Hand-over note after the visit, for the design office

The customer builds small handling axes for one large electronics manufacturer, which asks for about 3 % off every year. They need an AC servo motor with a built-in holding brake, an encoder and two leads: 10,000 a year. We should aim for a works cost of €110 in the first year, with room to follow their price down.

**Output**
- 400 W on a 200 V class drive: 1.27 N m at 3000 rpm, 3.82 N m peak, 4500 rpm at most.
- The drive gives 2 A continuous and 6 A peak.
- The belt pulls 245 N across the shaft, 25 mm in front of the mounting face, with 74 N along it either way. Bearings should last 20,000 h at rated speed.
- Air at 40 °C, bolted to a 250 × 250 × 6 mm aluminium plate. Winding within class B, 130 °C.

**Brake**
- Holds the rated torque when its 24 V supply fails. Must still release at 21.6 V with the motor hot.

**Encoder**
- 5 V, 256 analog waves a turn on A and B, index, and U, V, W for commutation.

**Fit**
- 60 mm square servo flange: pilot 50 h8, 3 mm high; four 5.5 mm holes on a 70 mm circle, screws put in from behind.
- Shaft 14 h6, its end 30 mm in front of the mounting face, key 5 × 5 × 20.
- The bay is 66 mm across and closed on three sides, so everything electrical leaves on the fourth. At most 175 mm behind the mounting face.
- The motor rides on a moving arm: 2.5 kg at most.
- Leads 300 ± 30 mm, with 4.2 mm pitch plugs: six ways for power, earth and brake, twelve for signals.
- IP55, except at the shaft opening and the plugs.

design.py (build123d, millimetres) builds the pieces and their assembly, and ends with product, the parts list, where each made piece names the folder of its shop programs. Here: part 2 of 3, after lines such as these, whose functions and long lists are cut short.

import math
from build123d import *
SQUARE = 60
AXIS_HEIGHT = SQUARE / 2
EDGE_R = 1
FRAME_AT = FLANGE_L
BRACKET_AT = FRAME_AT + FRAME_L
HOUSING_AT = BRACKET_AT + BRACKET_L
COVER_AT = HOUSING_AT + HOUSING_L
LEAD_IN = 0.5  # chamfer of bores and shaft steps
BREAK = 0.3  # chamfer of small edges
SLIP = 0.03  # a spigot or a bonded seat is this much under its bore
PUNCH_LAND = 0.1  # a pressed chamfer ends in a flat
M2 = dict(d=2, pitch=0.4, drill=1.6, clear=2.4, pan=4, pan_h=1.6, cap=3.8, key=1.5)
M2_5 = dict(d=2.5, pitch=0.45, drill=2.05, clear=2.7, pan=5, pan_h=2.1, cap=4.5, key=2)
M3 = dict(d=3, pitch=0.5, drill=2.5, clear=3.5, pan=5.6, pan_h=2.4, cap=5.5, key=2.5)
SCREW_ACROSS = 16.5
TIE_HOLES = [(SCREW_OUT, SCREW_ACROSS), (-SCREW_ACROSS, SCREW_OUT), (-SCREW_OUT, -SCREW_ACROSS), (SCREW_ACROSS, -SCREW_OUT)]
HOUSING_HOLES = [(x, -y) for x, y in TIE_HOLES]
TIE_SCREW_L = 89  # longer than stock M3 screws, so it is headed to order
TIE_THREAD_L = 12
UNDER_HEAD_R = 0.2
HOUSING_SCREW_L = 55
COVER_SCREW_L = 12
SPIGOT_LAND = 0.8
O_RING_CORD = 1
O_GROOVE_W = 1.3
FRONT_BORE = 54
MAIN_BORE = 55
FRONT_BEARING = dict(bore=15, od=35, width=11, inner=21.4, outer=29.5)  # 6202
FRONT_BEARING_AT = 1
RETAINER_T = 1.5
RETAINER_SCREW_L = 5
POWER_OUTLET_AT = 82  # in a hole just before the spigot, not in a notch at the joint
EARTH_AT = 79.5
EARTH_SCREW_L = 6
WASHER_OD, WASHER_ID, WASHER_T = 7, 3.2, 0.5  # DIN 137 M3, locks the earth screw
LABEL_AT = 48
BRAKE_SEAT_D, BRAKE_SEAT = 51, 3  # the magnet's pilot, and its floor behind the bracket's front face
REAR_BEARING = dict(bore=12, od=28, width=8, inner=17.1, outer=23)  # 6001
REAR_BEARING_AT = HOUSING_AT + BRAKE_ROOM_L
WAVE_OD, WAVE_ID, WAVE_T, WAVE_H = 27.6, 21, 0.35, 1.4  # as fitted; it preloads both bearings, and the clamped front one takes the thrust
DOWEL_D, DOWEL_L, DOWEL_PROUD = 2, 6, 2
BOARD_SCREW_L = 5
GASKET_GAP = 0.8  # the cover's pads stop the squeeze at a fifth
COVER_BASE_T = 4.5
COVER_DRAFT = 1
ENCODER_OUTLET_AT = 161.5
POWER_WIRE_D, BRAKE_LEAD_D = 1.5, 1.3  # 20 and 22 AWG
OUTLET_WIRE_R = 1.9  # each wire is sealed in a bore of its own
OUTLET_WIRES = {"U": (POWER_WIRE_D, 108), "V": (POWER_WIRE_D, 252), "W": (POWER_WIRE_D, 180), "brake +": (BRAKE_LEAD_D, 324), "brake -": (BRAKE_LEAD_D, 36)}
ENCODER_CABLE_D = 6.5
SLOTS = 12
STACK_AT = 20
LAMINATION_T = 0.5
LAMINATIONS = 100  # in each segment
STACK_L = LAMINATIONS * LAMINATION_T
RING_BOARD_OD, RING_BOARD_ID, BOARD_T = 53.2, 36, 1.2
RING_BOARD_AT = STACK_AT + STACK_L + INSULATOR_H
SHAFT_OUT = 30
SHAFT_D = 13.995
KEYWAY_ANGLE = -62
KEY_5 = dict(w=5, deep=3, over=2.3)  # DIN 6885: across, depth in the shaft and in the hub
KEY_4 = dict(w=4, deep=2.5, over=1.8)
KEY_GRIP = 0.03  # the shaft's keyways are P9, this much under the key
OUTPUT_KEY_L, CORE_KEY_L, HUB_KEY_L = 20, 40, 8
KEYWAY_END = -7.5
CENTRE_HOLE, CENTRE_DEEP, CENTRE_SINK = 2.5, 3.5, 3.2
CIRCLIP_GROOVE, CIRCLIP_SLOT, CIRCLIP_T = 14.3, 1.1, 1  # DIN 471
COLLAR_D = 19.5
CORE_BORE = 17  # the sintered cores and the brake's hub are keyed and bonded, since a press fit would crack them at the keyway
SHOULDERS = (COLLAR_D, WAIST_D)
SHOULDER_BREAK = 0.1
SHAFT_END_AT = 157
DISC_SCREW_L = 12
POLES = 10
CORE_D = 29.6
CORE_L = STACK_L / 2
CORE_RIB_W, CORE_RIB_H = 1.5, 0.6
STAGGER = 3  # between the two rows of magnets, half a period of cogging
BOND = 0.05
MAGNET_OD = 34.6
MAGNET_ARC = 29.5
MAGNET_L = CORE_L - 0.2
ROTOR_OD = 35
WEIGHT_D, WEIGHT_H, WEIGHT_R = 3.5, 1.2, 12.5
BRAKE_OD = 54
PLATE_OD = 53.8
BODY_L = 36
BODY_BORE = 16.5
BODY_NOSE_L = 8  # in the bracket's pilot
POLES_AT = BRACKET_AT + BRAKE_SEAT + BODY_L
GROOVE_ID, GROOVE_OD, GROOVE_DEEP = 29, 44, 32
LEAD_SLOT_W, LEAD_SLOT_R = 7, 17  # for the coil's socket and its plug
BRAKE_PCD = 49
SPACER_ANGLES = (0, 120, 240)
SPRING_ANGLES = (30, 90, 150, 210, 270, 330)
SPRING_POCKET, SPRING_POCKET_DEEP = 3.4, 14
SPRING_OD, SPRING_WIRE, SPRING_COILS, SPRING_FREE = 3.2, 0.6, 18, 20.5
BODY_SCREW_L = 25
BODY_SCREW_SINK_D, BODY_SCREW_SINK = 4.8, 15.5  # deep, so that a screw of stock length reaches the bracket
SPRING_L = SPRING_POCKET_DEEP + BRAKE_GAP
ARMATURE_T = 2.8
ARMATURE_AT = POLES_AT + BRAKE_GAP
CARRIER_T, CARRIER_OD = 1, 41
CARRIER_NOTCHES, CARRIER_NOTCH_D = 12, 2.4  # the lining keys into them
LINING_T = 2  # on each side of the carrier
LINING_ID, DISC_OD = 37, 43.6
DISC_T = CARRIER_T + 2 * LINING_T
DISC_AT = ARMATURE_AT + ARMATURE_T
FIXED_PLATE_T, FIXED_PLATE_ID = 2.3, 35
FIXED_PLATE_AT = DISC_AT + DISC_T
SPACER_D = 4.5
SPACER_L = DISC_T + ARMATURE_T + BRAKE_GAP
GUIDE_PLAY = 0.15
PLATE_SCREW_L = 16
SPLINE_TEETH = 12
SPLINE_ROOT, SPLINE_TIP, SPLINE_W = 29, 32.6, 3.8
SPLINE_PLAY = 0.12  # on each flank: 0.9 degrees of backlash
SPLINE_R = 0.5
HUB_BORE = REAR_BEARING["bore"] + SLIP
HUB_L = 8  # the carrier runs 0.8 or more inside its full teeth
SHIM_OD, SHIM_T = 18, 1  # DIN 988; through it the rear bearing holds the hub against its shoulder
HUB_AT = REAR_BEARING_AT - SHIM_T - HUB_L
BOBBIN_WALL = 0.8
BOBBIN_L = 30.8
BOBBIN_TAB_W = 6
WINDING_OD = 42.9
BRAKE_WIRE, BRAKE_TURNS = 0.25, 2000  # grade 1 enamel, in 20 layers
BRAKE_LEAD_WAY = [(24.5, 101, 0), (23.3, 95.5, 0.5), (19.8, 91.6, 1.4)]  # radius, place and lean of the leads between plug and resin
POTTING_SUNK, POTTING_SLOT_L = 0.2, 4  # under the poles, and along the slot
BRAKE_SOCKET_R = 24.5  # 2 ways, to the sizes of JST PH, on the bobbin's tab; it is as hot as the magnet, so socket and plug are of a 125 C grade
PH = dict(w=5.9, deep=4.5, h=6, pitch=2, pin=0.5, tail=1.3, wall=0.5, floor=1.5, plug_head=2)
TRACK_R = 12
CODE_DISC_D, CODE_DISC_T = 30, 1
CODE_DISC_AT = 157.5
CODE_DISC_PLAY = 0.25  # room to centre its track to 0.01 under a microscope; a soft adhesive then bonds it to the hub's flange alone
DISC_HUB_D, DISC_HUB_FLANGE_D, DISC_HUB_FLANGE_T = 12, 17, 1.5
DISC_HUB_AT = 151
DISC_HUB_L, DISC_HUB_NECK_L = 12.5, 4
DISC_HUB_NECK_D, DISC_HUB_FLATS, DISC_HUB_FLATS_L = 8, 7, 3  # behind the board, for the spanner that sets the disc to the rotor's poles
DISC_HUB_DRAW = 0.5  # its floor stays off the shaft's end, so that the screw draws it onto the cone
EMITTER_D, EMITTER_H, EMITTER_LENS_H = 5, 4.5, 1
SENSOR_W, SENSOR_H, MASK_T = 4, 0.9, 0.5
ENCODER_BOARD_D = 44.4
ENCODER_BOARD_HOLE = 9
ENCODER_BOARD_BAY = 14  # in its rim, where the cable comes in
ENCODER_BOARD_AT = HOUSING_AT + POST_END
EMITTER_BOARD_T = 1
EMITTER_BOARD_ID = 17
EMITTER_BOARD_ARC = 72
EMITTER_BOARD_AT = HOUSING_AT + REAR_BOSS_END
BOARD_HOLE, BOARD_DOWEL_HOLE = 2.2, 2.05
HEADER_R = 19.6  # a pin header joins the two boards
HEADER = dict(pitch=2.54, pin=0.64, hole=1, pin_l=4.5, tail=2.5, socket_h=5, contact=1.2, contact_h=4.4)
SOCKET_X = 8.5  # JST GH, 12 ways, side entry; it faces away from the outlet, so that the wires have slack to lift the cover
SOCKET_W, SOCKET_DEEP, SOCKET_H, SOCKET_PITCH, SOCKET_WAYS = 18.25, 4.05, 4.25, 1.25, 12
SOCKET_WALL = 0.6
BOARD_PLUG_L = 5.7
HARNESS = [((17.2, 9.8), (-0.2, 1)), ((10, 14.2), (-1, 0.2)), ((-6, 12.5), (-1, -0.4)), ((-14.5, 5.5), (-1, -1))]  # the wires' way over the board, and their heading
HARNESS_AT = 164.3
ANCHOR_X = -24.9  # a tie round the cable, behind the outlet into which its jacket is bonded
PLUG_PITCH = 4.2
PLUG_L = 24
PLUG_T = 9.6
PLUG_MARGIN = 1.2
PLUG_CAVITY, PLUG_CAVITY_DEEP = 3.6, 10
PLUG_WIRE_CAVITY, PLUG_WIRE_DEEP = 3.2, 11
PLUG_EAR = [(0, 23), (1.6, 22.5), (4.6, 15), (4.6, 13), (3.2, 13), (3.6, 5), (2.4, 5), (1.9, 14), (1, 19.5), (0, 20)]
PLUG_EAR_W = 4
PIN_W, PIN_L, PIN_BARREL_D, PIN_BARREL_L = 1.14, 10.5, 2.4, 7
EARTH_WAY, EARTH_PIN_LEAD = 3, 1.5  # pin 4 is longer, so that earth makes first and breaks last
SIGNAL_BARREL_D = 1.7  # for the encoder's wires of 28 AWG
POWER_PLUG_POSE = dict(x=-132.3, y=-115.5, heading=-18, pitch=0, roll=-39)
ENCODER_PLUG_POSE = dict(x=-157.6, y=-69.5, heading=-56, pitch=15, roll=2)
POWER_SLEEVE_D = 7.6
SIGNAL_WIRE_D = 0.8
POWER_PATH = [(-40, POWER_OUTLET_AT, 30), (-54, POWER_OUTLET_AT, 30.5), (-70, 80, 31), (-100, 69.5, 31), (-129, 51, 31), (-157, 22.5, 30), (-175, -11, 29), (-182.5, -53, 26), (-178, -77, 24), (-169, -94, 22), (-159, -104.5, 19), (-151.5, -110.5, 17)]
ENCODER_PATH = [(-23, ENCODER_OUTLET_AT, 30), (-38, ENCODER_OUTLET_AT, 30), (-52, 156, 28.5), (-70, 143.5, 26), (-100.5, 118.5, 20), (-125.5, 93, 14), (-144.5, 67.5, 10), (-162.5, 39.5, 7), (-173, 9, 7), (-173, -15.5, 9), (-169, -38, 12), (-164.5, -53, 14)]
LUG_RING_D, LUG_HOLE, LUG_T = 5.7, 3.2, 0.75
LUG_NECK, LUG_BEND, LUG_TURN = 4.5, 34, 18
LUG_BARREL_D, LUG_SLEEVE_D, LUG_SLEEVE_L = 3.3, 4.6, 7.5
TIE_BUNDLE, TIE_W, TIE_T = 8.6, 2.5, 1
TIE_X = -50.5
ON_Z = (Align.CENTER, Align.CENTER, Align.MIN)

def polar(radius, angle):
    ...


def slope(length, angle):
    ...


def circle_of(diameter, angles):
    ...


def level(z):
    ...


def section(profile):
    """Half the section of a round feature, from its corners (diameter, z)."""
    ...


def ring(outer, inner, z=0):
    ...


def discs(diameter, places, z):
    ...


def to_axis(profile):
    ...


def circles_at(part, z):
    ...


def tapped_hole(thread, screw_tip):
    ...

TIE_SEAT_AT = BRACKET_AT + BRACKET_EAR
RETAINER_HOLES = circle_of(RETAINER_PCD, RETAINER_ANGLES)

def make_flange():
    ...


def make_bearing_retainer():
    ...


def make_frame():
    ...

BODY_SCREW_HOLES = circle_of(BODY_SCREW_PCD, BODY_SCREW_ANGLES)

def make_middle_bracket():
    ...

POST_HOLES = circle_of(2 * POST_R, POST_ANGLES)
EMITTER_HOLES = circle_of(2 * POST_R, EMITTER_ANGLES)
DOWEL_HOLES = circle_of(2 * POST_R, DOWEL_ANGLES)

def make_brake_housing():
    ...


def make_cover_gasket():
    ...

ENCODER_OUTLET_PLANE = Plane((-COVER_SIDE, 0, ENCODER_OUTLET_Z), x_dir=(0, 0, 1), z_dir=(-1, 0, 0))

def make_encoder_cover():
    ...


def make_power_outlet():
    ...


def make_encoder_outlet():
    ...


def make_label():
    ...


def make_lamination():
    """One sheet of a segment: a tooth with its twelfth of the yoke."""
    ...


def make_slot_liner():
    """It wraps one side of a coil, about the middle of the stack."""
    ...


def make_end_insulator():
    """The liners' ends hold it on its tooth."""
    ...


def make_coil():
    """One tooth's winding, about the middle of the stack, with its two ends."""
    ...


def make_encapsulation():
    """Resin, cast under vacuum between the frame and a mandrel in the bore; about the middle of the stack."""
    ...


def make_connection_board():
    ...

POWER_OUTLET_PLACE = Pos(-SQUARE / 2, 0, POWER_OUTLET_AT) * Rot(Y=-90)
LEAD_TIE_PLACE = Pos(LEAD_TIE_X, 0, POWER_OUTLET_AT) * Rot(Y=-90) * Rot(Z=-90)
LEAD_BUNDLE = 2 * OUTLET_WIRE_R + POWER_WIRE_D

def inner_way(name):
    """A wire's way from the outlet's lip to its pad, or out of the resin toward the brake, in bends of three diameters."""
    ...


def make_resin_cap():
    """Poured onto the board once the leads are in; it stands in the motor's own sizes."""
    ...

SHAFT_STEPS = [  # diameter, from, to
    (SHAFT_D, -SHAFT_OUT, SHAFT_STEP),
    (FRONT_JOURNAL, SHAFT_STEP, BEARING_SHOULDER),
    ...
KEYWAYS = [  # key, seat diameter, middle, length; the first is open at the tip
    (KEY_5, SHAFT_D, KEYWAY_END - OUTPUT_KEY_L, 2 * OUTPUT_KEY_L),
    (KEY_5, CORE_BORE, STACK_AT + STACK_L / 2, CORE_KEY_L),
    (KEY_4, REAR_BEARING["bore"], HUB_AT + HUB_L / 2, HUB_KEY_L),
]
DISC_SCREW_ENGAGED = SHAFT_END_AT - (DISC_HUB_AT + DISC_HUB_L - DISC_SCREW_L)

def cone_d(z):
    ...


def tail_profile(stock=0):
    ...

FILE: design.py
def shaft_profile(steps):
    """Corners (diameter, z) from the tip to the tail: a seat has a lead-in, a shoulder only a broken edge."""
    def edge(d, neighbour, z, way):
        rise = (d - neighbour) / 2
        if rise <= 0:
            return [(d, z)]
        if d in SHOULDERS:
            return [(d - 2 * SHOULDER_BREAK, z), (d, z + way * SHOULDER_BREAK)][::way]
        if rise < LEAD_IN + SHOULDER_BREAK:
            return [(d, z + way * rise)]
        return [(d - 2 * LEAD_IN, z), (d, z + way * LEAD_IN)][::way]

    ends = [0, *[d for d, _, _ in steps], 0]
    return [corner for before, (d, start, end), after in zip(ends, steps, ends[2:]) for corner in edge(d, before, start, 1) + edge(d, after, end, -1)]


def make_shaft():
    tip = -SHAFT_OUT
    with BuildPart() as shaft:
        revolve(to_axis(shaft_profile(SHAFT_STEPS) + tail_profile()), Axis.Z)
        extrude(ring(COLLAR_D, CIRCLIP_GROOVE, FRONT_BEARING_AT), amount=-CIRCLIP_SLOT, mode=Mode.SUBTRACT)
        for key, seat, middle, length in KEYWAYS:
            with BuildSketch(Plane((seat / 2 - key["deep"], 0, middle), x_dir=(0, 0, 1), z_dir=(1, 0, 0))):
                SlotOverall(length, key["w"] - KEY_GRIP)
            extrude(amount=2 * key["deep"], mode=Mode.SUBTRACT)
        sink = slope((CENTRE_SINK - CENTRE_HOLE) / 2, 60)
        revolve(section([(0, tip), (CENTRE_SINK, tip), (CENTRE_HOLE, tip + sink), (CENTRE_HOLE, tip + CENTRE_DEEP), (0, tip + CENTRE_DEEP + slope(CENTRE_HOLE / 2, 20))]), Axis.Z, mode=Mode.SUBTRACT)
        disc_thread = tapped_hole(M3, DISC_SCREW_ENGAGED)
        with Locations((0, 0, SHAFT_END_AT)):
            add(disc_thread, mode=Mode.SUBTRACT)
        revolve(section([(0, SHAFT_END_AT), (M3["d"] + 1, SHAFT_END_AT), (0, SHAFT_END_AT - slope((M3["d"] + 1) / 2, 60))]), Axis.Z, mode=Mode.SUBTRACT)
    return shaft.part


def keyed_bore(bore, key, stock=0):
    """A hub's bore with its DIN 6885 keyway on +x."""
    with BuildSketch() as hole:
        Circle(bore / 2 - stock)
        with Locations(((bore / 2 + key["over"]) / 2, 0)):
            RectangleRounded(bore / 2 + key["over"], key["w"] + SLIP, key["w"] / 20)
    return hole.sketch


def bore_chamfers(bore, length):
    with BuildPart() as chamfers:
        revolve(to_axis([(bore + 2 * LEAD_IN, 0), (bore + 2 * PUNCH_LAND, LEAD_IN - PUNCH_LAND)]), Axis.Z)
        mirror(about=level(length / 2))
    return chamfers.part


def core_outline():
    """Ribs part the magnets; they lie half the stagger off the keyway, so that a core turned over gives the whole."""
    with BuildSketch() as outline:
        Circle(CORE_D / 2)
        with PolarLocations(CORE_D / 2, POLES, 180 / POLES + STAGGER / 2):
            RectangleRounded(2 * CORE_RIB_H, CORE_RIB_W, BREAK)
    return outline.sketch


def make_rotor_core():
    with BuildPart() as core:
        extrude(core_outline(), amount=CORE_L)
        extrude(keyed_bore(CORE_BORE, KEY_5), amount=CORE_L, mode=Mode.SUBTRACT)
        add(bore_chamfers(CORE_BORE, CORE_L), mode=Mode.SUBTRACT)
    return core.part


def make_magnet():
    with BuildPart() as magnet:
        face = section([(CORE_D + 2 * BOND, 0), (MAGNET_OD, 0), (MAGNET_OD, MAGNET_L), (CORE_D + 2 * BOND, MAGNET_L)])
        revolve(face.rotate(Axis.Z, -MAGNET_ARC / 2), Axis.Z, MAGNET_ARC)
    return magnet.part


def make_magnet_wrap():
    with BuildPart() as wrap:
        extrude(ring(ROTOR_OD, MAGNET_OD), amount=STACK_L)
    return wrap.part


def make_balance_weight():
    with BuildPart() as weight:
        Cylinder(WEIGHT_D / 2, WEIGHT_H, align=ON_Z)
        fillet(circles_at(weight, WEIGHT_H), WEIGHT_H - BREAK)
    return weight.part


# ================================================================ brake

SPACER_HOLES = circle_of(BRAKE_PCD, SPACER_ANGLES)
SPRING_HOLES = circle_of(BRAKE_PCD, SPRING_ANGLES)
PLATE_SCREW_ENGAGED = PLATE_SCREW_L - FIXED_PLATE_T - SPACER_L
CARRIER_NOTCH_PLACES = circle_of(CARRIER_OD, [360 / CARRIER_NOTCHES * (k + 0.5) for k in range(CARRIER_NOTCHES)])


def spline_outline(play=0):
    """The straight-sided spline: corners (x, y, radius)."""
    root, tip, half = SPLINE_ROOT / 2 + play, SPLINE_TIP / 2 + play, SPLINE_W / 2 + play
    tooth = [(root, -half), (tip, -half), (tip, half), (root, half)]
    corners = [Vector(x, y).rotate(Axis.Z, 360 / SPLINE_TEETH * k) for k in range(SPLINE_TEETH) for x, y in tooth]
    return [(corner.X, corner.Y, SPLINE_R) for corner in corners]


def spline(play=0):
    with BuildSketch() as outline:
        Polygon(*[(x, y) for x, y, _ in spline_outline(play)], align=None)
        fillet(outline.vertices(), SPLINE_R)
    return outline.sketch


def make_brake_hub(stock=0):
    land, tip = HUB_L - LEAD_IN, SPLINE_TIP - 2 * PUNCH_LAND
    with BuildPart() as hub:
        extrude(spline(), amount=HUB_L)
        revolve(section([(DISC_OD, land), (tip, land), (tip - 2 * LEAD_IN, HUB_L), (DISC_OD, HUB_L)]), Axis.Z, mode=Mode.SUBTRACT)  # leads the disc on
        extrude(keyed_bore(HUB_BORE, KEY_4, stock), amount=HUB_L, mode=Mode.SUBTRACT)
        add(bore_chamfers(HUB_BORE, HUB_L), mode=Mode.SUBTRACT)
    return hub.part


def carrier_blank():
    with BuildPart() as blank:
        Cylinder(CARRIER_OD / 2, CARRIER_T, align=ON_Z)
        extrude(discs(CARRIER_NOTCH_D, CARRIER_NOTCH_PLACES, 0), amount=CARRIER_T, mode=Mode.SUBTRACT)
    return blank.part


def make_disc_carrier():
    with BuildPart() as carrier:
        add(carrier_blank())
        extrude(spline(SPLINE_PLAY), amount=CARRIER_T, mode=Mode.SUBTRACT)
    return carrier.part


def make_brake_lining(stock=0):
    """Moulded round the carrier's rim, whose sizes it shares."""
    with BuildPart() as lining:
        extrude(ring(DISC_OD, LINING_ID, -LINING_T - stock), amount=DISC_T + 2 * stock)
        add(carrier_blank(), mode=Mode.SUBTRACT)
    return lining.part


def rim_notch(radius, width, angle):
    """A round-ended notch that opens to a plate's rim."""
    with BuildSketch() as notch:
        SlotCenterPoint(polar(radius + width, angle), polar(radius, angle), width)
    return notch.sketch


def make_fixed_plate():
    with BuildPart() as plate:
        with BuildSketch():
            add(ring(PLATE_OD, FIXED_PLATE_ID))
            with Locations(*SPACER_HOLES):
                Circle(M2_5["clear"] / 2, mode=Mode.SUBTRACT)
        extrude(amount=FIXED_PLATE_T)
    return plate.part


ARMATURE_NOTCHES = [(BRAKE_PCD / 2, SPACER_D + GUIDE_PLAY * 2, angle) for angle in SPACER_ANGLES]


def make_armature():
    with BuildPart() as armature:
        with BuildSketch():
            add(ring(PLATE_OD, BODY_BORE))
            for notch in ARMATURE_NOTCHES:
                add(rim_notch(*notch), mode=Mode.SUBTRACT)
        extrude(amount=ARMATURE_T)
    return armature.part


def make_brake_spacer():
    with BuildPart() as spacer:
        extrude(ring(SPACER_D, M2_5["clear"]), amount=SPACER_L)
    return spacer.part


def make_brake_spring():
    with BuildPart() as spring:
        extrude(ring(SPRING_OD, SPRING_OD - 2 * SPRING_WIRE), amount=SPRING_L)
    return spring.part


def lead_slot():
    """It runs the magnet's whole length, open to the rim."""
    with BuildSketch() as slot:
        with Locations((-LEAD_SLOT_R, 0)):
            RectangleRounded(BRAKE_OD / 2, LEAD_SLOT_W, EDGE_R, align=(Align.MAX, Align.CENTER))
    return slot.sketch


def body_blank(stock=0):
    """The magnet's body as it is pressed, its poles at z = 0."""
    nose, step, land = BRAKE_SEAT_D - SLIP, BODY_L - BODY_NOSE_L, BODY_L - LEAD_IN
    with BuildPart() as blank:
        revolve(section([
            (BODY_BORE, -stock), (BRAKE_OD, -stock), (BRAKE_OD, step), (nose + 2 * stock, step), (nose + 2 * stock, land),
            (nose - 2 * PUNCH_LAND, land), (nose - 2 * (PUNCH_LAND + LEAD_IN + stock), BODY_L + stock), (BODY_BORE, BODY_L + stock),
        ]), Axis.Z)
        extrude(ring(GROOVE_OD, GROOVE_ID, GROOVE_DEEP), amount=-BODY_L, mode=Mode.SUBTRACT)
        extrude(lead_slot(), amount=2 * BODY_L, both=True, mode=Mode.SUBTRACT)
    return blank.part


def make_magnet_body():
    with BuildPart() as body:
        add(body_blank())
        extrude(discs(SPRING_POCKET, SPRING_HOLES, 0), amount=SPRING_POCKET_DEEP, mode=Mode.SUBTRACT)
        with Locations(*[Pos(x, y) * Rot(X=180) for x, y in BODY_SCREW_HOLES]):
            CounterBoreHole(M2_5["clear"] / 2, BODY_SCREW_SINK_D / 2, BODY_SCREW_SINK)
        plate_thread = tapped_hole(M2_5, PLATE_SCREW_ENGAGED)
        with Locations(*[Pos(x, y) * Rot(X=180) for x, y in SPACER_HOLES]):
            add(plate_thread, mode=Mode.SUBTRACT)
    return body.part


BOBBIN_ID = GROOVE_ID + 0.1
BOBBIN_OD = GROOVE_OD - 0.6
BOBBIN_TAPER = 0.6
BOBBIN_CHEEK = BOBBIN_WALL + 0.1  # at its root; the cheeks thin toward the rim, and the bore widens, for draft
BOBBIN_SUNK = GROOVE_DEEP - BOBBIN_L
WINDING_ID = BOBBIN_ID + BOBBIN_TAPER + 2 * BOBBIN_WALL
WINDING_END_R = WINDING_OD / 2 - LEAD_IN
TAB_END_R = BRAKE_SOCKET_R + PH["deep"] / 2
PH_WAYS = [-PH["pitch"] / 2, PH["pitch"] / 2]
BRAKE_SOCKET_PLACE = Pos(-BRAKE_SOCKET_R, 0, BOBBIN_WALL)


def bobbin_blank():
    """The cheek toward the poles lies at z = 0, and has a tab for the socket."""
    with BuildPart() as blank:
        revolve(section([
            (BOBBIN_ID, 0), (BOBBIN_OD, 0), (BOBBIN_OD, BOBBIN_WALL), (WINDING_ID, BOBBIN_CHEEK), (WINDING_ID, BOBBIN_L - BOBBIN_CHEEK),
            (BOBBIN_OD, BOBBIN_L - BOBBIN_WALL), (BOBBIN_OD, BOBBIN_L), (BOBBIN_ID + BOBBIN_TAPER, BOBBIN_L),
        ]), Axis.Z)
        with Locations((-TAB_END_R, 0)):
            Box(TAB_END_R - WINDING_ID / 2, BOBBIN_TAB_W, BOBBIN_WALL, align=(Align.MIN, Align.CENTER, Align.MIN))
    return blank.part


def make_brake_bobbin():
    with BuildPart() as bobbin:
        add(bobbin_blank())
        with Locations(*[(LEAD_IN - WINDING_END_R, y) for y in PH_WAYS]):  # slits for the socket's pins and the winding's ends
            Box(TAB_END_R, PH["pin"], 2 * BOBBIN_WALL, align=(Align.MAX, Align.CENTER, Align.MIN), mode=Mode.SUBTRACT)
    return bobbin.part


def make_brake_winding():
    """Its two ends run through the tab's slits to the socket's pins."""
    with BuildPart() as winding:
        extrude(ring(WINDING_OD, WINDING_ID, BOBBIN_CHEEK), amount=BOBBIN_L - 2 * BOBBIN_CHEEK)
        with BuildSketch(level(BOBBIN_WALL / 2)):
            with Locations(*[(-WINDING_END_R, y) for y in PH_WAYS]):
                Circle(BRAKE_WIRE / 2)
        extrude(amount=BOBBIN_CHEEK)
        with BuildSketch(Plane.YZ.offset(-WINDING_END_R)):
            with Locations(*[(y, BOBBIN_WALL / 2 + BRAKE_WIRE / 4) for y in PH_WAYS]):
                Circle(BRAKE_WIRE / 2)
        extrude(amount=WINDING_END_R + PH["pin"] / 2 - BRAKE_SOCKET_R)
    return winding.part


def make_brake_socket():
    with BuildPart() as socket:
        Box(PH["deep"], PH["w"], PH["h"], align=ON_Z)
        with Locations((0, 0, PH["floor"])):
            Box(PH["deep"] - 2 * PH["wall"], PH["w"] - 2 * PH["wall"], PH["h"], align=ON_Z, mode=Mode.SUBTRACT)
        with Locations(*[(0, y, -PH["tail"]) for y in PH_WAYS]):
            Box(PH["pin"], PH["pin"], PH["tail"], align=ON_Z)
    return socket.part


def make_brake_plug():
    """As it stands in its socket."""
    end = PH["h"] + PH["plug_head"]
    with BuildPart() as plug:
        with Locations((0, 0, PH["floor"])):
            Box(PH["deep"] - 2 * PH["wall"], PH["w"] - 2 * PH["wall"], end - PH["floor"], align=ON_Z)
        with Locations((0, 0, PH["h"])):
            Box(PH["deep"], PH["w"], PH["plug_head"], align=ON_Z)
        extrude(discs(BRAKE_LEAD_D + 0.1, [(0, y) for y in PH_WAYS], end), amount=-end / 2, mode=Mode.SUBTRACT)
    return plug.part


def make_brake_potting():
    """Resin round the winding, its ends and the socket's foot; in the bobbin's sizes."""
    top = POTTING_SUNK - BOBBIN_SUNK
    with BuildPart() as potting:
        extrude(ring(GROOVE_OD, GROOVE_ID, top), amount=-top)
        extrude(ring(GROOVE_OD, WINDING_OD), amount=BOBBIN_L)
        with BuildSketch(level(top)):
            add(lead_slot())
            add(ring(BRAKE_OD, WINDING_OD), mode=Mode.INTERSECT)
        extrude(amount=POTTING_SLOT_L)
        add(bobbin_blank(), mode=Mode.SUBTRACT)
        with Locations(BRAKE_SOCKET_PLACE):
            Box(PH["deep"], PH["w"], PH["h"], align=ON_Z, mode=Mode.SUBTRACT)
            add(make_brake_socket(), mode=Mode.SUBTRACT)
    return potting.part


# ================================================================ encoder

DISC_HUB_DEEP = SHAFT_END_AT + DISC_HUB_DRAW - DISC_HUB_AT
DISC_SEAT = CODE_DISC_AT - DISC_HUB_AT
DISC_HUB_NECK = DISC_HUB_L - DISC_HUB_NECK_L
DISC_HUB_OUTSIDE = [
    (DISC_HUB_D - 2 * BREAK, 0), (DISC_HUB_D, BREAK), (DISC_HUB_D, DISC_SEAT - DISC_HUB_FLANGE_T), (DISC_HUB_FLANGE_D, DISC_SEAT - DISC_HUB_FLANGE_T),
    (DISC_HUB_FLANGE_D, DISC_SEAT), (DISC_HUB_D, DISC_SEAT), (DISC_HUB_D, DISC_HUB_NECK - BREAK), (DISC_HUB_D - 2 * BREAK, DISC_HUB_NECK),
    (DISC_HUB_NECK_D, DISC_HUB_NECK), (DISC_HUB_NECK_D, DISC_HUB_L - BREAK), (DISC_HUB_NECK_D - 2 * BREAK, DISC_HUB_L),
]
DISC_HUB_INSIDE = [
    (M3["clear"], DISC_HUB_L), (M3["clear"], DISC_HUB_DEEP), (cone_d(DISC_HUB_AT + DISC_HUB_DEEP), DISC_HUB_DEEP),
    (cone_d(DISC_HUB_AT + BREAK), BREAK), (cone_d(DISC_HUB_AT + BREAK) + 2 * BREAK, 0),
]
HEADER_WAYS = [(-HEADER["pitch"] / 2, 0), (HEADER["pitch"] / 2, 0)]
HEADER_HOLES = [(x, -HEADER_R) for x, _ in HEADER_WAYS]


def make_encoder_hub():
    with BuildPart() as hub:
        revolve(section(DISC_HUB_OUTSIDE + DISC_HUB_INSIDE), Axis.Z)
        with BuildSketch(level(DISC_HUB_L)):
            Circle(DISC_HUB_D / 2)
            Rectangle(DISC_HUB_D, DISC_HUB_FLATS, mode=Mode.SUBTRACT)
        extrude(amount=-DISC_HUB_FLATS_L, mode=Mode.SUBTRACT)
    return hub.part


def make_code_disc():
    with BuildPart() as disc:
        extrude(ring(CODE_DISC_D, DISC_HUB_D + 2 * CODE_DISC_PLAY), amount=CODE_DISC_T)
    return disc.part


def make_emitter():
    """A diode at the focus of its lens."""
    with BuildPart() as emitter:
        with BuildSketch(Plane.XZ):
            with BuildLine():
                rim = (EMITTER_D / 2, EMITTER_H - EMITTER_LENS_H)
                Polyline((0, EMITTER_H), (0, 0), (EMITTER_D / 2, 0), rim)
                TangentArc((0, EMITTER_H), rim, tangent=(1, 0))
            make_face()
        revolve(axis=Axis.Z)
    return emitter.part


def make_sensor_array():
    with BuildPart() as sensor:
        Box(SENSOR_W, SENSOR_W, SENSOR_H, align=ON_Z)
    return sensor.part


def make_sensor_mask():
    with BuildPart() as mask:
        Box(SENSOR_W, SENSOR_W, MASK_T, align=ON_Z)
    return mask.part


def make_encoder_board():
    with BuildPart() as board:
        extrude(ring(ENCODER_BOARD_D, ENCODER_BOARD_HOLE), amount=BOARD_T)
        for d, places in ((ENCODER_BOARD_BAY, [(-ENCODER_BOARD_D / 2, 0)]), (BOARD_HOLE, POST_HOLES), (BOARD_DOWEL_HOLE, DOWEL_HOLES), (HEADER["hole"], HEADER_HOLES)):
            extrude(discs(d, places, 0), amount=BOARD_T, mode=Mode.SUBTRACT)
    return board.part


def make_emitter_board():
    with BuildPart() as board:
        face = section([(EMITTER_BOARD_ID, 0), (ENCODER_BOARD_D, 0), (ENCODER_BOARD_D, EMITTER_BOARD_T), (EMITTER_BOARD_ID, EMITTER_BOARD_T)])
        revolve(face.rotate(Axis.Z, -90 - EMITTER_BOARD_ARC / 2), Axis.Z, EMITTER_BOARD_ARC)
        extrude(discs(BOARD_HOLE, EMITTER_HOLES, 0), amount=EMITTER_BOARD_T, mode=Mode.SUBTRACT)
        extrude(discs(HEADER["hole"], HEADER_HOLES, 0), amount=EMITTER_BOARD_T, mode=Mode.SUBTRACT)
    return board.part


def make_header_pin():
    with BuildPart() as pin:
        with Locations((0, 0, -HEADER["tail"])):
            Box(HEADER["pin"], HEADER["pin"], HEADER["tail"] + HEADER["pitch"] + HEADER["pin_l"], align=ON_Z)
        chamfer(pin.edges().group_by(Axis.Z)[-1], HEADER["pin"] / 4)
    return pin.part


def make_emitter_header():
    with BuildPart() as header:
        Box(2 * HEADER["pitch"], HEADER["pitch"], HEADER["pitch"], align=ON_Z)
        with Locations(*HEADER_WAYS):
            Box(HEADER["pin"], HEADER["pin"], HEADER["pitch"], align=ON_Z, mode=Mode.SUBTRACT)
    return header.part


def make_socket_contact():
    with BuildPart() as contact:
        Box(HEADER["contact"], HEADER["contact"], HEADER["contact_h"], align=ON_Z)
        with Locations((0, 0, LEAD_IN)):
            Box(HEADER["pin"], HEADER["pin"], HEADER["contact_h"], align=ON_Z, mode=Mode.SUBTRACT)
        with Locations((0, 0, -HEADER["tail"])):
            Box(HEADER["pin"], HEADER["pin"] / 2, HEADER["tail"], align=ON_Z)
    return contact.part


def make_emitter_socket():
    with BuildPart() as socket:
        Box(2 * HEADER["pitch"], HEADER["pitch"], HEADER["socket_h"], align=ON_Z)
        with Locations(*HEADER_WAYS):
            Box(HEADER["contact"], HEADER["contact"], HEADER["contact_h"], align=ON_Z, mode=Mode.SUBTRACT)
            Box(HEADER["pin"], HEADER["pin"], HEADER["socket_h"], align=ON_Z, mode=Mode.SUBTRACT)
        chamfer(socket.faces().sort_by(Axis.Z)[-1].inner_wires().edges(), LEAD_IN)
    return socket.part


def make_board_socket():
    """Its mouth looks to -x."""
    with BuildPart() as socket:
        Box(SOCKET_DEEP, SOCKET_W, SOCKET_H, align=ON_Z)
        with Locations((-SOCKET_WALL, 0, SOCKET_H / 2)):
            Box(SOCKET_DEEP, SOCKET_W - 2 * SOCKET_WALL, SOCKET_H - 2 * SOCKET_WALL, mode=Mode.SUBTRACT)
    return socket.part


def make_board_plug():
    """Its nose lies at x = 0; the wires leave toward -x."""
    with BuildPart() as plug:
        Box(BOARD_PLUG_L, SOCKET_W - 2 * SOCKET_WALL, SOCKET_H - 2 * SOCKET_WALL, align=(Align.MAX, Align.CENTER, Align.CENTER))
        with BuildSketch(Plane.YZ.offset(-BOARD_PLUG_L)):
            with GridLocations(SOCKET_PITCH, 0, SOCKET_WAYS, 1):
                Rectangle(SIGNAL_WIRE_D + 0.1, 2 * SIGNAL_WIRE_D)
        extrude(amount=BOARD_PLUG_L / 2, mode=Mode.SUBTRACT)
    return plug.part


# ================================================================ leads

def plug_ways(columns):
    """Places of a plug's contacts, from pin 1 on."""
    return [((k - (columns - 1) / 2) * PLUG_PITCH, row * PLUG_PITCH / 2) for row in (1, -1) for k in range(columns)]


def make_plug(columns):
    """The wires enter at z = 0."""
    width, ways = columns * PLUG_PITCH + PLUG_MARGIN, plug_ways(columns)
    with BuildPart() as plug:
        with BuildSketch():
            RectangleRounded(width, PLUG_T, LEAD_IN)
        extrude(amount=PLUG_L)
        Box(width + 0.6, PLUG_T + 0.6, 1.2, align=ON_Z)  # rim
        with BuildSketch(Plane.XZ):  # panel ears
            for side in (1, -1):
                Polygon(*[(side * (width / 2 + x), z) for x, z in PLUG_EAR][::side], align=None)
        extrude(amount=PLUG_EAR_W / 2, both=True)
        with BuildSketch(Plane.YZ):  # ramp for the mate's latch
            Polygon((PLUG_T / 2, PLUG_L - 5), (PLUG_T / 2 + 1.4, PLUG_L - 5), (PLUG_T / 2, PLUG_L - 1.5), align=None)
        extrude(amount=1.7, both=True)
        with BuildSketch(level(PLUG_L)):  # square and round-backed cavities key it
            for k, way in enumerate(ways):
                with Locations(way):
                    if (k % columns + k // columns + 1) // 2 % 2:
                        RectangleRounded(PLUG_CAVITY, PLUG_CAVITY, BREAK)
                    else:
                        Circle(PLUG_CAVITY / 2)
                        Rectangle(PLUG_CAVITY, PLUG_CAVITY / 2, align=(Align.CENTER, Align.MIN))
        extrude(amount=-PLUG_CAVITY_DEEP, mode=Mode.SUBTRACT)
        with Locations(*ways):
            Box(PLUG_WIRE_CAVITY, PLUG_WIRE_CAVITY, PLUG_WIRE_DEEP, align=ON_Z, mode=Mode.SUBTRACT)
            Box(PIN_W, PIN_W, PLUG_L, align=ON_Z, mode=Mode.SUBTRACT)
    return plug.part


def make_power_plug():
    return make_plug(3)


def make_encoder_plug():
    return make_plug(6)


def make_plug_pin(length=PIN_L, barrel=PIN_BARREL_D, wire=POWER_WIRE_D):
    with BuildPart() as pin:
        Box(PIN_W, PIN_W, length, align=ON_Z)
        chamfer(pin.faces().sort_by(Axis.Z)[-1].edges(), BREAK)
        extrude(discs(barrel, [(0, 0)], 0), amount=-PIN_BARREL_L)
        extrude(discs(wire + 0.1, [(0, 0)], -PIN_BARREL_L), amount=PIN_BARREL_L / 2, mode=Mode.SUBTRACT)
    return pin.part


def make_earth_pin():
    return make_plug_pin(length=PIN_L + EARTH_PIN_LEAD)


def make_signal_pin():
    return make_plug_pin(barrel=SIGNAL_BARREL_D, wire=SIGNAL_WIRE_D)


# The lug's barrel is bent up from the ring, and leaves along this plane's z
LUG_BARREL = Plane(Pos(LUG_NECK, 0, 0) * Rot(Y=90 - LUG_BEND) * Pos(-LUG_BARREL_D / 2, 0, 0))


def make_earth_lug():
    with BuildPart() as lug:
        with BuildSketch():
            Circle(LUG_RING_D / 2)
            Rectangle(LUG_NECK, 0.85 * LUG_BARREL_D, align=(Align.MIN, Align.CENTER))
            Circle(LUG_HOLE / 2, mode=Mode.SUBTRACT)
        extrude(amount=LUG_T)
        with BuildSketch(Plane.XZ):  # the bent neck
            Polygon((LUG_NECK, 0), (LUG_NECK + 2, slope(2, LUG_BEND)), (LUG_NECK + 2, slope(2, LUG_BEND) + LUG_T), (LUG_NECK, LUG_T), align=None)
        extrude(amount=LUG_BARREL_D / 4, both=True)
        with BuildSketch(LUG_BARREL.offset(1.2)):
            Circle(LUG_BARREL_D / 2)
            Circle(LUG_BARREL_D / 2 - LUG_T, mode=Mode.SUBTRACT)
        extrude(amount=LUG_SLEEVE_L / 2)
    return lug.part


def make_lug_sleeve():
    with BuildPart() as sleeve:
        extrude(ring(LUG_SLEEVE_D, LUG_BARREL_D + 0.06), amount=LUG_SLEEVE_L)
    return sleeve.part


def make_cable_tie(bundle=TIE_BUNDLE):
    with BuildPart() as tie:
        extrude(ring(bundle + 2 * TIE_T, bundle), amount=TIE_W / 2, both=True)
        with Locations((bundle / 2 + 2 * TIE_T, 0)):
            Box(3.6 * TIE_T, 2 * TIE_W, 4.7 * TIE_T)  # head, the tail cut flush
    return tie.part


def make_anchor_tie():
    return make_cable_tie(ENCODER_CABLE_D)


def make_lead_tie():
    return make_cable_tie(LEAD_BUNDLE)


# ================================================================ standard parts

def ball_track(bearing, play):
    ball = (bearing["outer"] - bearing["inner"]) / 2 + 1
    with BuildPart() as track:
        with Locations((0, 0, bearing["width"] / 2)):
            Torus((bearing["outer"] + bearing["inner"]) / 4, ball / 2 + play)
    return track.part


def make_inner_ring(bearing):
    with BuildPart() as inner:
        extrude(ring(bearing["inner"], bearing["bore"]), amount=bearing["width"])
        add(ball_track(bearing, BOND), mode=Mode.SUBTRACT)
    return inner.part


def make_outer_ring(bearing):
    """With the balls and the two seals."""
    with BuildPart() as outer:
        extrude(ring(bearing["od"], bearing["outer"]), amount=bearing["width"])
        extrude(ring(bearing["outer"], bearing["inner"] + 0.1, BREAK), amount=bearing["width"] - 2 * BREAK)
        add(ball_track(bearing, 0))
    return outer.part


def make_wave_washer():
    """At its fitted height."""
    def waved(diameter):
        wave = (WAVE_H - WAVE_T) / 2
        return Edge.make_spline([(*polar(diameter / 2, a), wave + wave * math.cos(math.radians(3 * a))) for a in range(0, 360, 10)], periodic=True)

    with BuildPart() as washer:
        extrude(Face.make_surface_from_curves(waved(WAVE_ID), waved(WAVE_OD)), amount=WAVE_T, dir=(0, 0, 1))
    return washer.part


def make_earth_washer():
    with BuildPart() as washer:
        extrude(ring(WASHER_OD, WASHER_ID), amount=WASHER_T)
    return washer.part


def make_circlip():
    inner, back, lug, lug_w, gap, hole = CIRCLIP_GROOVE / 2, 2.2, 3.6, 3.4, 3.3, 1.7  # DIN 471, 15 x 1
    across = (gap + lug_w) / 2
    with BuildPart() as circlip:
        with BuildSketch():
            with Locations((0, 0.2 * back)):
                Circle(inner + 0.8 * back)
            with Locations((-across, -0.6 * inner), (across, -0.6 * inner)):
                Rectangle(lug_w, inner + lug, align=(Align.CENTER, Align.MAX))
            Circle(inner + lug, mode=Mode.INTERSECT)
            Circle(inner, mode=Mode.SUBTRACT)
            Rectangle(gap, inner + 2 * lug, align=(Align.CENTER, Align.MAX), mode=Mode.SUBTRACT)
            down = math.sqrt((inner + lug - hole) ** 2 - across**2)
            with Locations((-across, -down), (across, -down)):
                Circle(hole / 2, mode=Mode.SUBTRACT)
        extrude(amount=CIRCLIP_T)
    return circlip.part


def make_key(size, length):
    with BuildPart() as key:
        with BuildSketch():
            SlotOverall(length, size["w"])
        extrude(amount=size["w"])
        chamfer(key.faces().sort_by(Axis.Z)[0].edges() + key.faces().sort_by(Axis.Z)[-1].edges(), BREAK)
    return key.part


def make_shim_ring():
    with BuildPart() as shim:
        extrude(ring(SHIM_OD, HUB_BORE), amount=SHIM_T)
    return shim.part


def make_dowel():
    with BuildPart() as dowel:
        Cylinder(DOWEL_D / 2, DOWEL_L, align=ON_Z)
        chamfer(dowel.edges().filter_by(GeomType.CIRCLE), DOWEL_D / 10)
    return dowel.part


def make_o_ring(bore):
    with BuildPart() as o_ring:
        Torus((bore - O_RING_CORD) / 2, O_RING_CORD / 2)
    return o_ring.part


def screw_shank(thread, length):
    d = thread["d"]
    return to_axis([(d, 0), (d, 0.12 * d - length), (0.76 * d, -length)])


def make_cap_screw(thread, length):
    d = thread["d"]
    with BuildPart() as screw:
        Cylinder(thread["cap"] / 2, d, align=ON_Z)
        chamfer(circles_at(screw, d), d / 12)
        revolve(screw_shank(thread, length), Axis.Z)
        with BuildSketch(level(d)):
            RegularPolygon(thread["key"] / 2, 6, major_radius=False)
        extrude(amount=-d / 2, mode=Mode.SUBTRACT)
    return screw.part


def make_tie_screw():
    with BuildPart() as screw:
        add(make_cap_screw(M3, TIE_SCREW_L))
        fillet(circles_at(screw, 0)[0], UNDER_HEAD_R)
    return screw.part


def make_button_screw(thread, length):
    d = thread["d"]
    head, high, rim, crown, key = 1.9 * d, 0.55 * d, d / 12, 0.78 * d, 2 * d / 3  # ISO 7380
    with BuildPart() as screw:
        with BuildSketch(Plane.XZ):
            with BuildLine():
                Polyline((crown / 2, high), (0, high), (0, 0), (head / 2, 0), (head / 2, rim))
                RadiusArc((crown / 2, high), (head / 2, rim), d)
            make_face()
        revolve(axis=Axis.Z)
        revolve(screw_shank(thread, length), Axis.Z)
        with BuildSketch(level(high)):
            RegularPolygon(key / 2, 6, major_radius=False)
        extrude(amount=-d / 3, mode=Mode.SUBTRACT)
    return screw.part


def make_pan_screw(thread, length):
    d, high = thread["d"], thread["pan_h"]
    with BuildPart() as screw:
        Cylinder(thread["pan"] / 2, high, align=ON_Z)
        fillet(circles_at(screw, high), high / 2)
        revolve(screw_shank(thread, length), Axis.Z)
        with BuildSketch(level(high)):
            Rectangle(d, d / 4)
            Rectangle(d / 4, d)
        extrude(amount=-0.55 * high, mode=Mode.SUBTRACT)
    return screw.part


# ================================================================ assembly

MOTOR = Pos(Z=AXIS_HEIGHT) * Rot(X=-90)
OVER = Rot(X=180)

BACK, FRONT, LEFT, RIGHT, UP = [0, 1, 0], [0, -1, 0], [-1, 0, 0], [1, 0, 0], [0, 0, 1]


def at(z, place=(0, 0), angle=0):
    return MOTOR * Pos(*place, z) * Rot(Z=angle)


def on_shaft(z, angle=0):
    return at(z, angle=KEYWAY_ANGLE + angle)


def in_keyway(key, seat, middle):
    return on_shaft(middle) * Pos(X=seat / 2 - key["deep"]) * Rot(Y=90)


def lying(plug, x, y, heading, pitch, roll):
    turn = Rot(Z=heading) * Rot(Y=90 - pitch) * Rot(Z=roll)
    return Pos(x, y, -(turn * plug).bounding_box().min.Z) * turn


def spot(place, point=(0, 0, 0), way=(0, 0, 1)):
    """A point that a cable passes, and its direction there."""
    start, ahead = (place * Pos(point)).position, (place * Pos(Vector(point) + Vector(way))).position
    return "stator", [round(v, 2) for v in start], [round(v, 3) for v in (ahead - start).normalized()]


def lead(path, last_way, beside=(0, 0)):
    """The spots of a lead that leaves the motor to the left, or of a wire that lies beside its middle."""
    points = [Vector(p) for p in path]
    ways = [Vector(LEFT), Vector(LEFT), *[(b - a).normalized() + (c - b).normalized() for a, b, c in zip(points[1:], points[2:], points[3:])], Vector(last_way)]
    return [spot(Pos(p + Vector(UP).cross(way).normalized() * beside[0] + Vector(UP) * beside[1]), way=way) for p, way in zip(points, ways)]


def cable(d, finish, *spots):
    return {"d": d, "finish": finish, "through": list(spots)}


def copies(name, count, first=1):
    return [f"{name}-{k}" for k in range(first, first + count)]


def put(names, way=None, travel=None):
    step = {"put": [names] if isinstance(names, str) else names}
    return step | {"from": way, "travel": travel} if way else step


def made(name, material, finish, **more):
    return {name: {"folder": name.lower().replace(" ", "_"), "material": material, "finish": finish, **more}}


def bought(name, what, material, finish, grams, **more):
    return {name: {"bought": what, "material": material, "finish": finish, "grams": grams, **more}}


if __name__ == "__main__":
    lamination, liner, insulator, coil = make_lamination(), make_slot_liner(), make_end_insulator(), make_coil()
    core, magnet, weight = make_rotor_core(), make_magnet(), make_balance_weight()
    spacer, spring, dowel = make_brake_spacer(), make_brake_spring(), make_dowel()
    header_pin, socket_contact, signal_pin = make_header_pin(), make_socket_contact(), make_signal_pin()
    power_plug, encoder_plug, pin, o_ring = make_power_plug(), make_encoder_plug(), make_plug_pin(), make_o_ring(MAIN_BORE)
    tie_screw, housing_screw, body_screw = make_tie_screw(), make_cap_screw(M3, HOUSING_SCREW_L), make_cap_screw(M2_5, BODY_SCREW_L)
    cover_screw, plate_screw = make_pan_screw(M3, COVER_SCREW_L), make_pan_screw(M2_5, PLATE_SCREW_L)
    retainer_screw, board_screw = make_pan_screw(M2, RETAINER_SCREW_L), make_pan_screw(M2, BOARD_SCREW_L)

    stack_middle, stack_end = STACK_AT + STACK_L / 2, STACK_AT + STACK_L
    teeth = [360 / SLOTS * k for k in range(SLOTS)]
    groove = SPIGOT_LAND + O_GROOVE_W / 2
    poles = at(POLES_AT) * OVER
    bobbin = poles * Pos(Z=BOBBIN_SUNK)
    brake_socket = bobbin * BRAKE_SOCKET_PLACE
    emitter_top = EMITTER_BOARD_AT + EMITTER_BOARD_T
    cores = [on_shaft(STACK_AT), on_shaft(stack_end) * OVER]
    encoder_outlet = at(COVER_AT) * ENCODER_OUTLET_PLANE.location * Rot(Y=COVER_DRAFT)
    lug = at(EARTH_AT, (-SQUARE / 2, SCREW_ACROSS)) * Rot(Y=-90) * Rot(Z=-90 - LUG_TURN)
    socket = at(ENCODER_BOARD_AT + BOARD_T, (SOCKET_X, 0), 180)
    board_plug = socket * Pos(SOCKET_DEEP / 2 - SOCKET_WALL, 0, SOCKET_H / 2)
    power_end, encoder_end = lying(power_plug, **POWER_PLUG_POSE), lying(encoder_plug, **ENCODER_PLUG_POSE)
    power_pins = [power_end * Pos(x, y, PLUG_WIRE_DEEP) for x, y in plug_ways(3)]
    encoder_ways = [way for way in range(SOCKET_WAYS) if way != 10]  # pin 11 is empty
    encoder_pins = [encoder_end * Pos(*plug_ways(6)[way], PLUG_WIRE_DEEP) for way in encoder_ways]

    assembly = Compound(children=[
        at(0) * make_flange(),  # Flange-1
        at(FRONT_BEARING_AT) * make_bearing_retainer(),  # Bearing retainer-1
        *[at(FRONT_BEARING_AT - RETAINER_T, hole) * OVER * retainer_screw for hole in RETAINER_HOLES],  # Retainer screw
        at(FRAME_AT) * make_frame(),  # Frame-1
        Pos(0, LABEL_AT, SQUARE) * make_label(),  # Rating label-1
        at(BRACKET_AT) * make_middle_bracket(),  # Middle bracket-1
        *[at(TIE_SEAT_AT, hole) * tie_screw for hole in TIE_HOLES],  # Tie screw
        at(HOUSING_AT) * make_brake_housing(),  # Brake housing-1
        *[at(COVER_AT, hole) * housing_screw for hole in HOUSING_HOLES],  # Housing screw
        at(FRAME_AT + groove) * make_o_ring(FRONT_BORE),  # Flange O-ring-1
        *[at(z) * o_ring for z in (BRACKET_AT - groove, HOUSING_AT + groove)],  # Bracket O-ring
        at(COVER_AT) * make_cover_gasket(),  # Cover gasket-1
        at(COVER_AT) * make_encoder_cover(),  # Encoder cover-1
        *[at(COVER_AT + GASKET_GAP + COVER_BASE_T, hole) * cover_screw for hole in TIE_HOLES],  # Cover screw
        *[at(STACK_AT + k * LAMINATION_T, angle=tooth) * lamination for tooth in teeth for k in range(LAMINATIONS)],  # Lamination
        *[at(stack_middle, angle=tooth) * Rot(X=turned) * liner for tooth in teeth for turned in (0, 180)],  # Slot liner
        *[place * insulator for tooth in teeth for place in (at(STACK_AT, angle=tooth) * OVER, at(stack_end, angle=tooth))],  # End insulator
        *[at(stack_middle, angle=tooth) * coil for tooth in teeth],  # Stator coil
        at(stack_middle) * make_encapsulation(),  # Encapsulation-1
        at(RING_BOARD_AT) * make_connection_board(),  # Connection board-1
        at(0) * make_resin_cap(),  # Resin cap-1
        on_shaft(0) * make_shaft(),  # Shaft-1
        in_keyway(KEY_5, SHAFT_D, KEYWAY_END - OUTPUT_KEY_L / 2) * make_key(KEY_5, OUTPUT_KEY_L),  # Output key-1
        in_keyway(*KEYWAYS[1][:3]) * make_key(KEY_5, CORE_KEY_L),  # Core key-1
        in_keyway(*KEYWAYS[2][:3]) * make_key(KEY_4, HUB_KEY_L),  # Hub key-1
        *[place * core for place in cores],  # Rotor core
        *[place * Rot(Z=360 / POLES * k + STAGGER / 2) * Pos(Z=(CORE_L - MAGNET_L) / 2) * magnet for place in cores for k in range(POLES)],  # Rotor magnet
        on_shaft(STACK_AT) * make_magnet_wrap(),  # Magnet wrap-1
        *[place * Pos(X=-WEIGHT_R) * OVER * weight for place in cores],  # Balance weight
        on_shaft(FRONT_BEARING_AT) * make_inner_ring(FRONT_BEARING),  # Front bearing inner ring-1
        at(FRONT_BEARING_AT) * make_outer_ring(FRONT_BEARING),  # Front bearing outer ring-1
        on_shaft(FRONT_BEARING_AT - CIRCLIP_T) * make_circlip(),  # Circlip-1
        on_shaft(REAR_BEARING_AT) * make_inner_ring(REAR_BEARING),  # Rear bearing inner ring-1
        at(REAR_BEARING_AT) * make_outer_ring(REAR_BEARING),  # Rear bearing outer ring-1
        at(REAR_BEARING_AT + REAR_BEARING["width"]) * make_wave_washer(),  # Wave washer-1
        on_shaft(HUB_AT) * make_brake_hub(),  # Brake hub-1
        on_shaft(HUB_AT + HUB_L) * make_shim_ring(),  # Shim ring-1
        on_shaft(DISC_AT + LINING_T) * make_disc_carrier(),  # Disc carrier-1
        on_shaft(DISC_AT + LINING_T) * make_brake_lining(),  # Brake lining-1
        at(FIXED_PLATE_AT) * make_fixed_plate(),  # Fixed plate-1
        at(ARMATURE_AT) * make_armature(),  # Armature-1
        *[at(POLES_AT, hole) * spacer for hole in SPACER_HOLES],  # Brake spacer
        *[at(FIXED_PLATE_AT + FIXED_PLATE_T, hole) * plate_screw for hole in SPACER_HOLES],  # Plate screw
        *[at(POLES_AT - SPRING_POCKET_DEEP, hole) * spring for hole in SPRING_HOLES],  # Brake spring
        poles * make_magnet_body(),  # Magnet body-1
        bobbin * make_brake_bobbin(),  # Brake bobbin-1
        bobbin * make_brake_winding(),  # Brake coil-1
        bobbin * make_brake_potting(),  # Brake potting-1
        brake_socket * make_brake_socket(),  # Brake socket-1
        brake_socket * make_brake_plug(),  # Brake plug-1
        *[at(POLES_AT - BODY_SCREW_SINK, hole) * body_screw for hole in BODY_SCREW_HOLES],  # Brake screw
        at(EMITTER_BOARD_AT) * make_emitter_board(),  # Emitter board-1
        at(emitter_top, (0, -TRACK_R)) * make_emitter(),  # Emitter-1
        at(emitter_top, (0, -HEADER_R)) * make_emitter_header(),  # Emitter header-1
        *[at(emitter_top, hole) * header_pin for hole in HEADER_HOLES],  # Header pin
        on_shaft(DISC_HUB_AT) * make_encoder_hub(),  # Encoder hub-1
        on_shaft(CODE_DISC_AT) * make_code_disc(),  # Code disc-1
        on_shaft(DISC_HUB_AT + DISC_HUB_L) * make_button_screw(M3, DISC_SCREW_L),  # Hub screw-1
        at(ENCODER_BOARD_AT) * make_encoder_board(),  # Encoder board-1
        at(ENCODER_BOARD_AT, (0, -HEADER_R)) * OVER * make_emitter_socket(),  # Emitter socket-1
        *[at(ENCODER_BOARD_AT, hole) * OVER * socket_contact for hole in HEADER_HOLES],  # Socket contact
        at(ENCODER_BOARD_AT, (0, -TRACK_R)) * OVER * make_sensor_array(),  # Sensor array-1
        at(ENCODER_BOARD_AT - SENSOR_H, (0, -TRACK_R)) * OVER * make_sensor_mask(),  # Sensor mask-1
        *[at(ENCODER_BOARD_AT + DOWEL_PROUD - DOWEL_L, hole) * dowel for hole in DOWEL_HOLES],  # Board dowel
        *[at(emitter_top, hole) * board_screw for hole in EMITTER_HOLES],  # Board screw
        *[at(ENCODER_BOARD_AT + BOARD_T, hole) * board_screw for hole in POST_HOLES],  # Board screw
        socket * make_board_socket(),  # Board socket-1
        board_plug * make_board_plug(),  # Board plug-1
        MOTOR * POWER_OUTLET_PLACE * make_power_outlet(),  # Power outlet-1
        MOTOR * LEAD_TIE_PLACE * make_lead_tie(),  # Lead tie-1
        encoder_outlet * make_encoder_outlet(),  # Encoder outlet-1
        lug * make_earth_lug(),  # Earth lug-1
        lug * LUG_BARREL.location * Pos(Z=2.2) * make_lug_sleeve(),  # Lug sleeve-1
        lug * Pos(Z=LUG_T) * make_earth_washer(),  # Earth washer-1
        lug * Pos(Z=LUG_T + WASHER_T) * make_pan_screw(M3, EARTH_SCREW_L),  # Earth screw-1
        Pos(TIE_X, POWER_OUTLET_AT, AXIS_HEIGHT + 0.4) * Rot(X=60) * Rot(Y=90) * make_cable_tie(),  # Cable tie-1
        Pos(ANCHOR_X, ENCODER_OUTLET_AT, AXIS_HEIGHT) * Rot(Y=-90) * make_anchor_tie(),  # Anchor tie-1
        power_end * power_plug,  # Power plug-1
        encoder_end * encoder_plug,  # Encoder plug-1
        *[place * pin for way, place in enumerate(power_pins) if way != EARTH_WAY],  # Plug pin
        power_pins[EARTH_WAY] * make_earth_pin(),  # Earth pin-1
        *[place * signal_pin for place in encoder_pins],  # Signal pin
    ])

    # Supply rails, all from the separate drive cabinet with its breaker and fuses, whose stop button opens the mains contactor and the brake relay:
    #   motor    200 V three-phase PWM, 2 A rated, 6 A peak: power plug 1 to 3 (U V W), 20 AWG, 9 A contacts, to the connection board
    #   earth    power plug 4, to the lug and its own screw in the frame
    #   brake    24 V DC, 0.29 A, through a relay with a varistor: power plug 5 and 6, 22 AWG, to the brake plug and the socket on the coil's bobbin
    #   encoder  5 V DC, 0.1 A: encoder plug 1 and 2, to the board's socket; the board drives the emitter through the pin header
    #   signals  encoder plug 3 to 10 (A+ A- B+ B- /Z U V W), to the drive's encoder input; 12 is the shield, drawn as a wire
    power_way, encoder_way = (0.83, -0.52, -0.2), (0.42, -0.89, 0.15)
    power_lead, encoder_lead = lead(POWER_PATH, power_way), lead(ENCODER_PATH, encoder_way)

    def power_wire(name, finish, way, *terminal):
        """From its terminal through the resin, its bore in the outlet and the sleeve to its pin."""
        d, angle = OUTLET_WIRES[name]
        z, y = polar(OUTLET_WIRE_R, angle)
        inside = inner_way(name)
        steps = round(inside.length / (2 * d))
        potted = [spot(MOTOR, inside @ (k / steps), -(inside % (k / steps))) for k in range(steps, -1, -1)]
        return cable(d, finish, *terminal, *potted, *lead(POWER_PATH, power_way, (-z, -y)), *into_pin(power_pins[way]))

    def into_pin(place):
        return spot(place, (0, 0, -PLUG_WIRE_DEEP - 0.5)), spot(place, (0, 0, -PIN_BARREL_L / 2))

    def brake_lead(y):
        """From the plug along the magnet's slot and through the bracket."""
        end = PH["h"] + PH["plug_head"]
        in_plug = [spot(brake_socket, (0, -y, z)) for z in (end / 2, end)]
        return *in_plug, *[spot(MOTOR, (-radius, y, z), (lean, 0, -1)) for radius, z, lean in BRAKE_LEAD_WAY]

    def signal_wire(way, finish, pin_place):
        across = ((SOCKET_WAYS - 1) / 2 - way) * SOCKET_PITCH
        inside = [spot(board_plug, (x, across, 0), (-1, 0, 0)) for x in (-BOARD_PLUG_L / 2, -BOARD_PLUG_L)]
        aside, over = (2.5 - way // 2) * (SIGNAL_WIRE_D + 0.05), (way % 2 - 0.5) * (SIGNAL_WIRE_D + 0.05)  # two rows of six
        slack = [spot(MOTOR, Vector(*place, HARNESS_AT + over) + Vector(heading).normalized().cross(Vector(UP)) * aside, (*heading, 0)) for place, heading in HARNESS]
        return cable(SIGNAL_WIRE_D, finish, *inside, *slack, *lead(ENCODER_PATH, encoder_way, (2 * over, -aside)), *into_pin(pin_place))

    signal_colours = ["red", "black", "blue", "light blue", "yellow", "light yellow", "purple", "grey", "green", "orange", "dark grey"]
    barrel = lug * LUG_BARREL.location
    cables = [
        power_wire("U", "red plastic", 0),
        power_wire("V", "white plastic", 1),
        power_wire("W", "#33339a plastic", 2),
        cable(POWER_WIRE_D, "#3aa574 plastic", spot(barrel, (0, 0, 3)), spot(barrel, (0, 0, LUG_SLEEVE_L + 2.2)),
              *lead(POWER_PATH, power_way, polar(2.9, -36))[1:], *into_pin(power_pins[EARTH_WAY])),
        power_wire("brake +", "red plastic", 4, *brake_lead(PH_WAYS[0])),
        power_wire("brake -", "black plastic", 5, *brake_lead(PH_WAYS[1])),
        cable(POWER_SLEEVE_D, "#3a3a3e rubber", *power_lead[1:]),  # the sleeve over the six wires
        cable(POWER_SLEEVE_D + 1.8, "#55585f rubber", *power_lead[:3]),  # glue-lined heat-shrink at both its ends; this one bonds it to the outlet
        cable(POWER_SLEEVE_D + 1, "#45474d rubber", *power_lead[-3:]),
        cable(ENCODER_CABLE_D, "#343438 rubber", *encoder_lead),
        cable(ENCODER_CABLE_D + 1.3, "#45474d rubber", *encoder_lead[-2:]),
        *[signal_wire(way, f"{colour} plastic", place) for way, colour, place in zip(encoder_ways, signal_colours, encoder_pins)],
    ]

    coils = copies("Stator coil", SLOTS)
    segments = [  # laminations, liners, insulators and coil
        (copies("Lamination", LAMINATIONS, k * LAMINATIONS + 1), copies("Slot liner", 2, 2 * k + 1), copies("End insulator", 2, 2 * k + 1), coils[k]) for k in range(SLOTS)
    ]
    magnets, springs = copies("Rotor magnet", 2 * POLES), copies("Brake spring", len(SPRING_HOLES))
    power_contacts, signal_contacts = [*copies("Plug pin", len(power_pins) - 1), "Earth pin-1"], copies("Signal pin", len(encoder_pins))
    front_bearing = ["Front bearing inner ring-1", "Front bearing outer ring-1"]
    rear_bearing = ["Rear bearing inner ring-1", "Rear bearing outer ring-1"]
    key_name = "parallel key DIN6885 A {0[w]} x {0[w]} x {1}, steel C45".format
    resin_name = "epoxy potting resin, mineral-filled, class F"
    header_name, socket_name = "pin header 1x2, 2.54 mm pitch, straight, 4.5 mm pins, 3 A", "socket strip 1x2, 2.54 mm pitch, straight, 5 mm high, 3 A"
    header_pins, socket_contacts = copies("Header pin", len(HEADER_HOLES)), copies("Socket contact", len(HEADER_HOLES))
    lug_name = "crimp ring terminal M3, insulated, 0.5-1.5 mm2"

    product = {
        "name": "AC servo motor 400 W with holding brake and encoder",
        "yearly": 10000,
        "pieces": {
            **made("Flange", "aluminium A380", "aluminium"),
            **made("Bearing retainer", "free-cutting steel 11SMnPb30", "#d6d3c0 zinc steel"),
            **made("Frame", "aluminium 6063-T6", "aluminium"),
            **made("Middle bracket", "aluminium A380", "cast aluminium"),
            **made("Brake housing", "aluminium A380", "cast aluminium"),
            **made("Tie screw", "bolt steel 23MnB4", "blackened steel", threads=[{"male": True, "d": M3["d"], "pitch": M3["pitch"], "from": [0, 0, TIE_THREAD_L - TIE_SCREW_L], "to": [0, 0, -TIE_SCREW_L]}]),
            **made("Cover gasket", "rubber NBR", "black rubber"),
            **made("Encoder cover", "PBT-GF30 V0", "#6c93d8 plastic"),
            **made("Power outlet", "rubber NBR", "black rubber"),
            **made("Encoder outlet", "rubber NBR", "black rubber"),
            **made("Lamination", "electrical steel M400-50A", "steel"),
            **made("Slot liner", "PET", "white plastic", flexible=True),
            **made("End insulator", "PPS-GF40", "#c9b78f plastic"),
            **made("Connection board", "FR4", "green"),
            **made("Shaft", "steel C45", "bright steel"),
            **made("Rotor core", "sintered steel", "steel"),
            **made("Brake hub", "sintered steel", "steel"),
            **made("Disc carrier", "stainless steel 304", "stainless steel"),
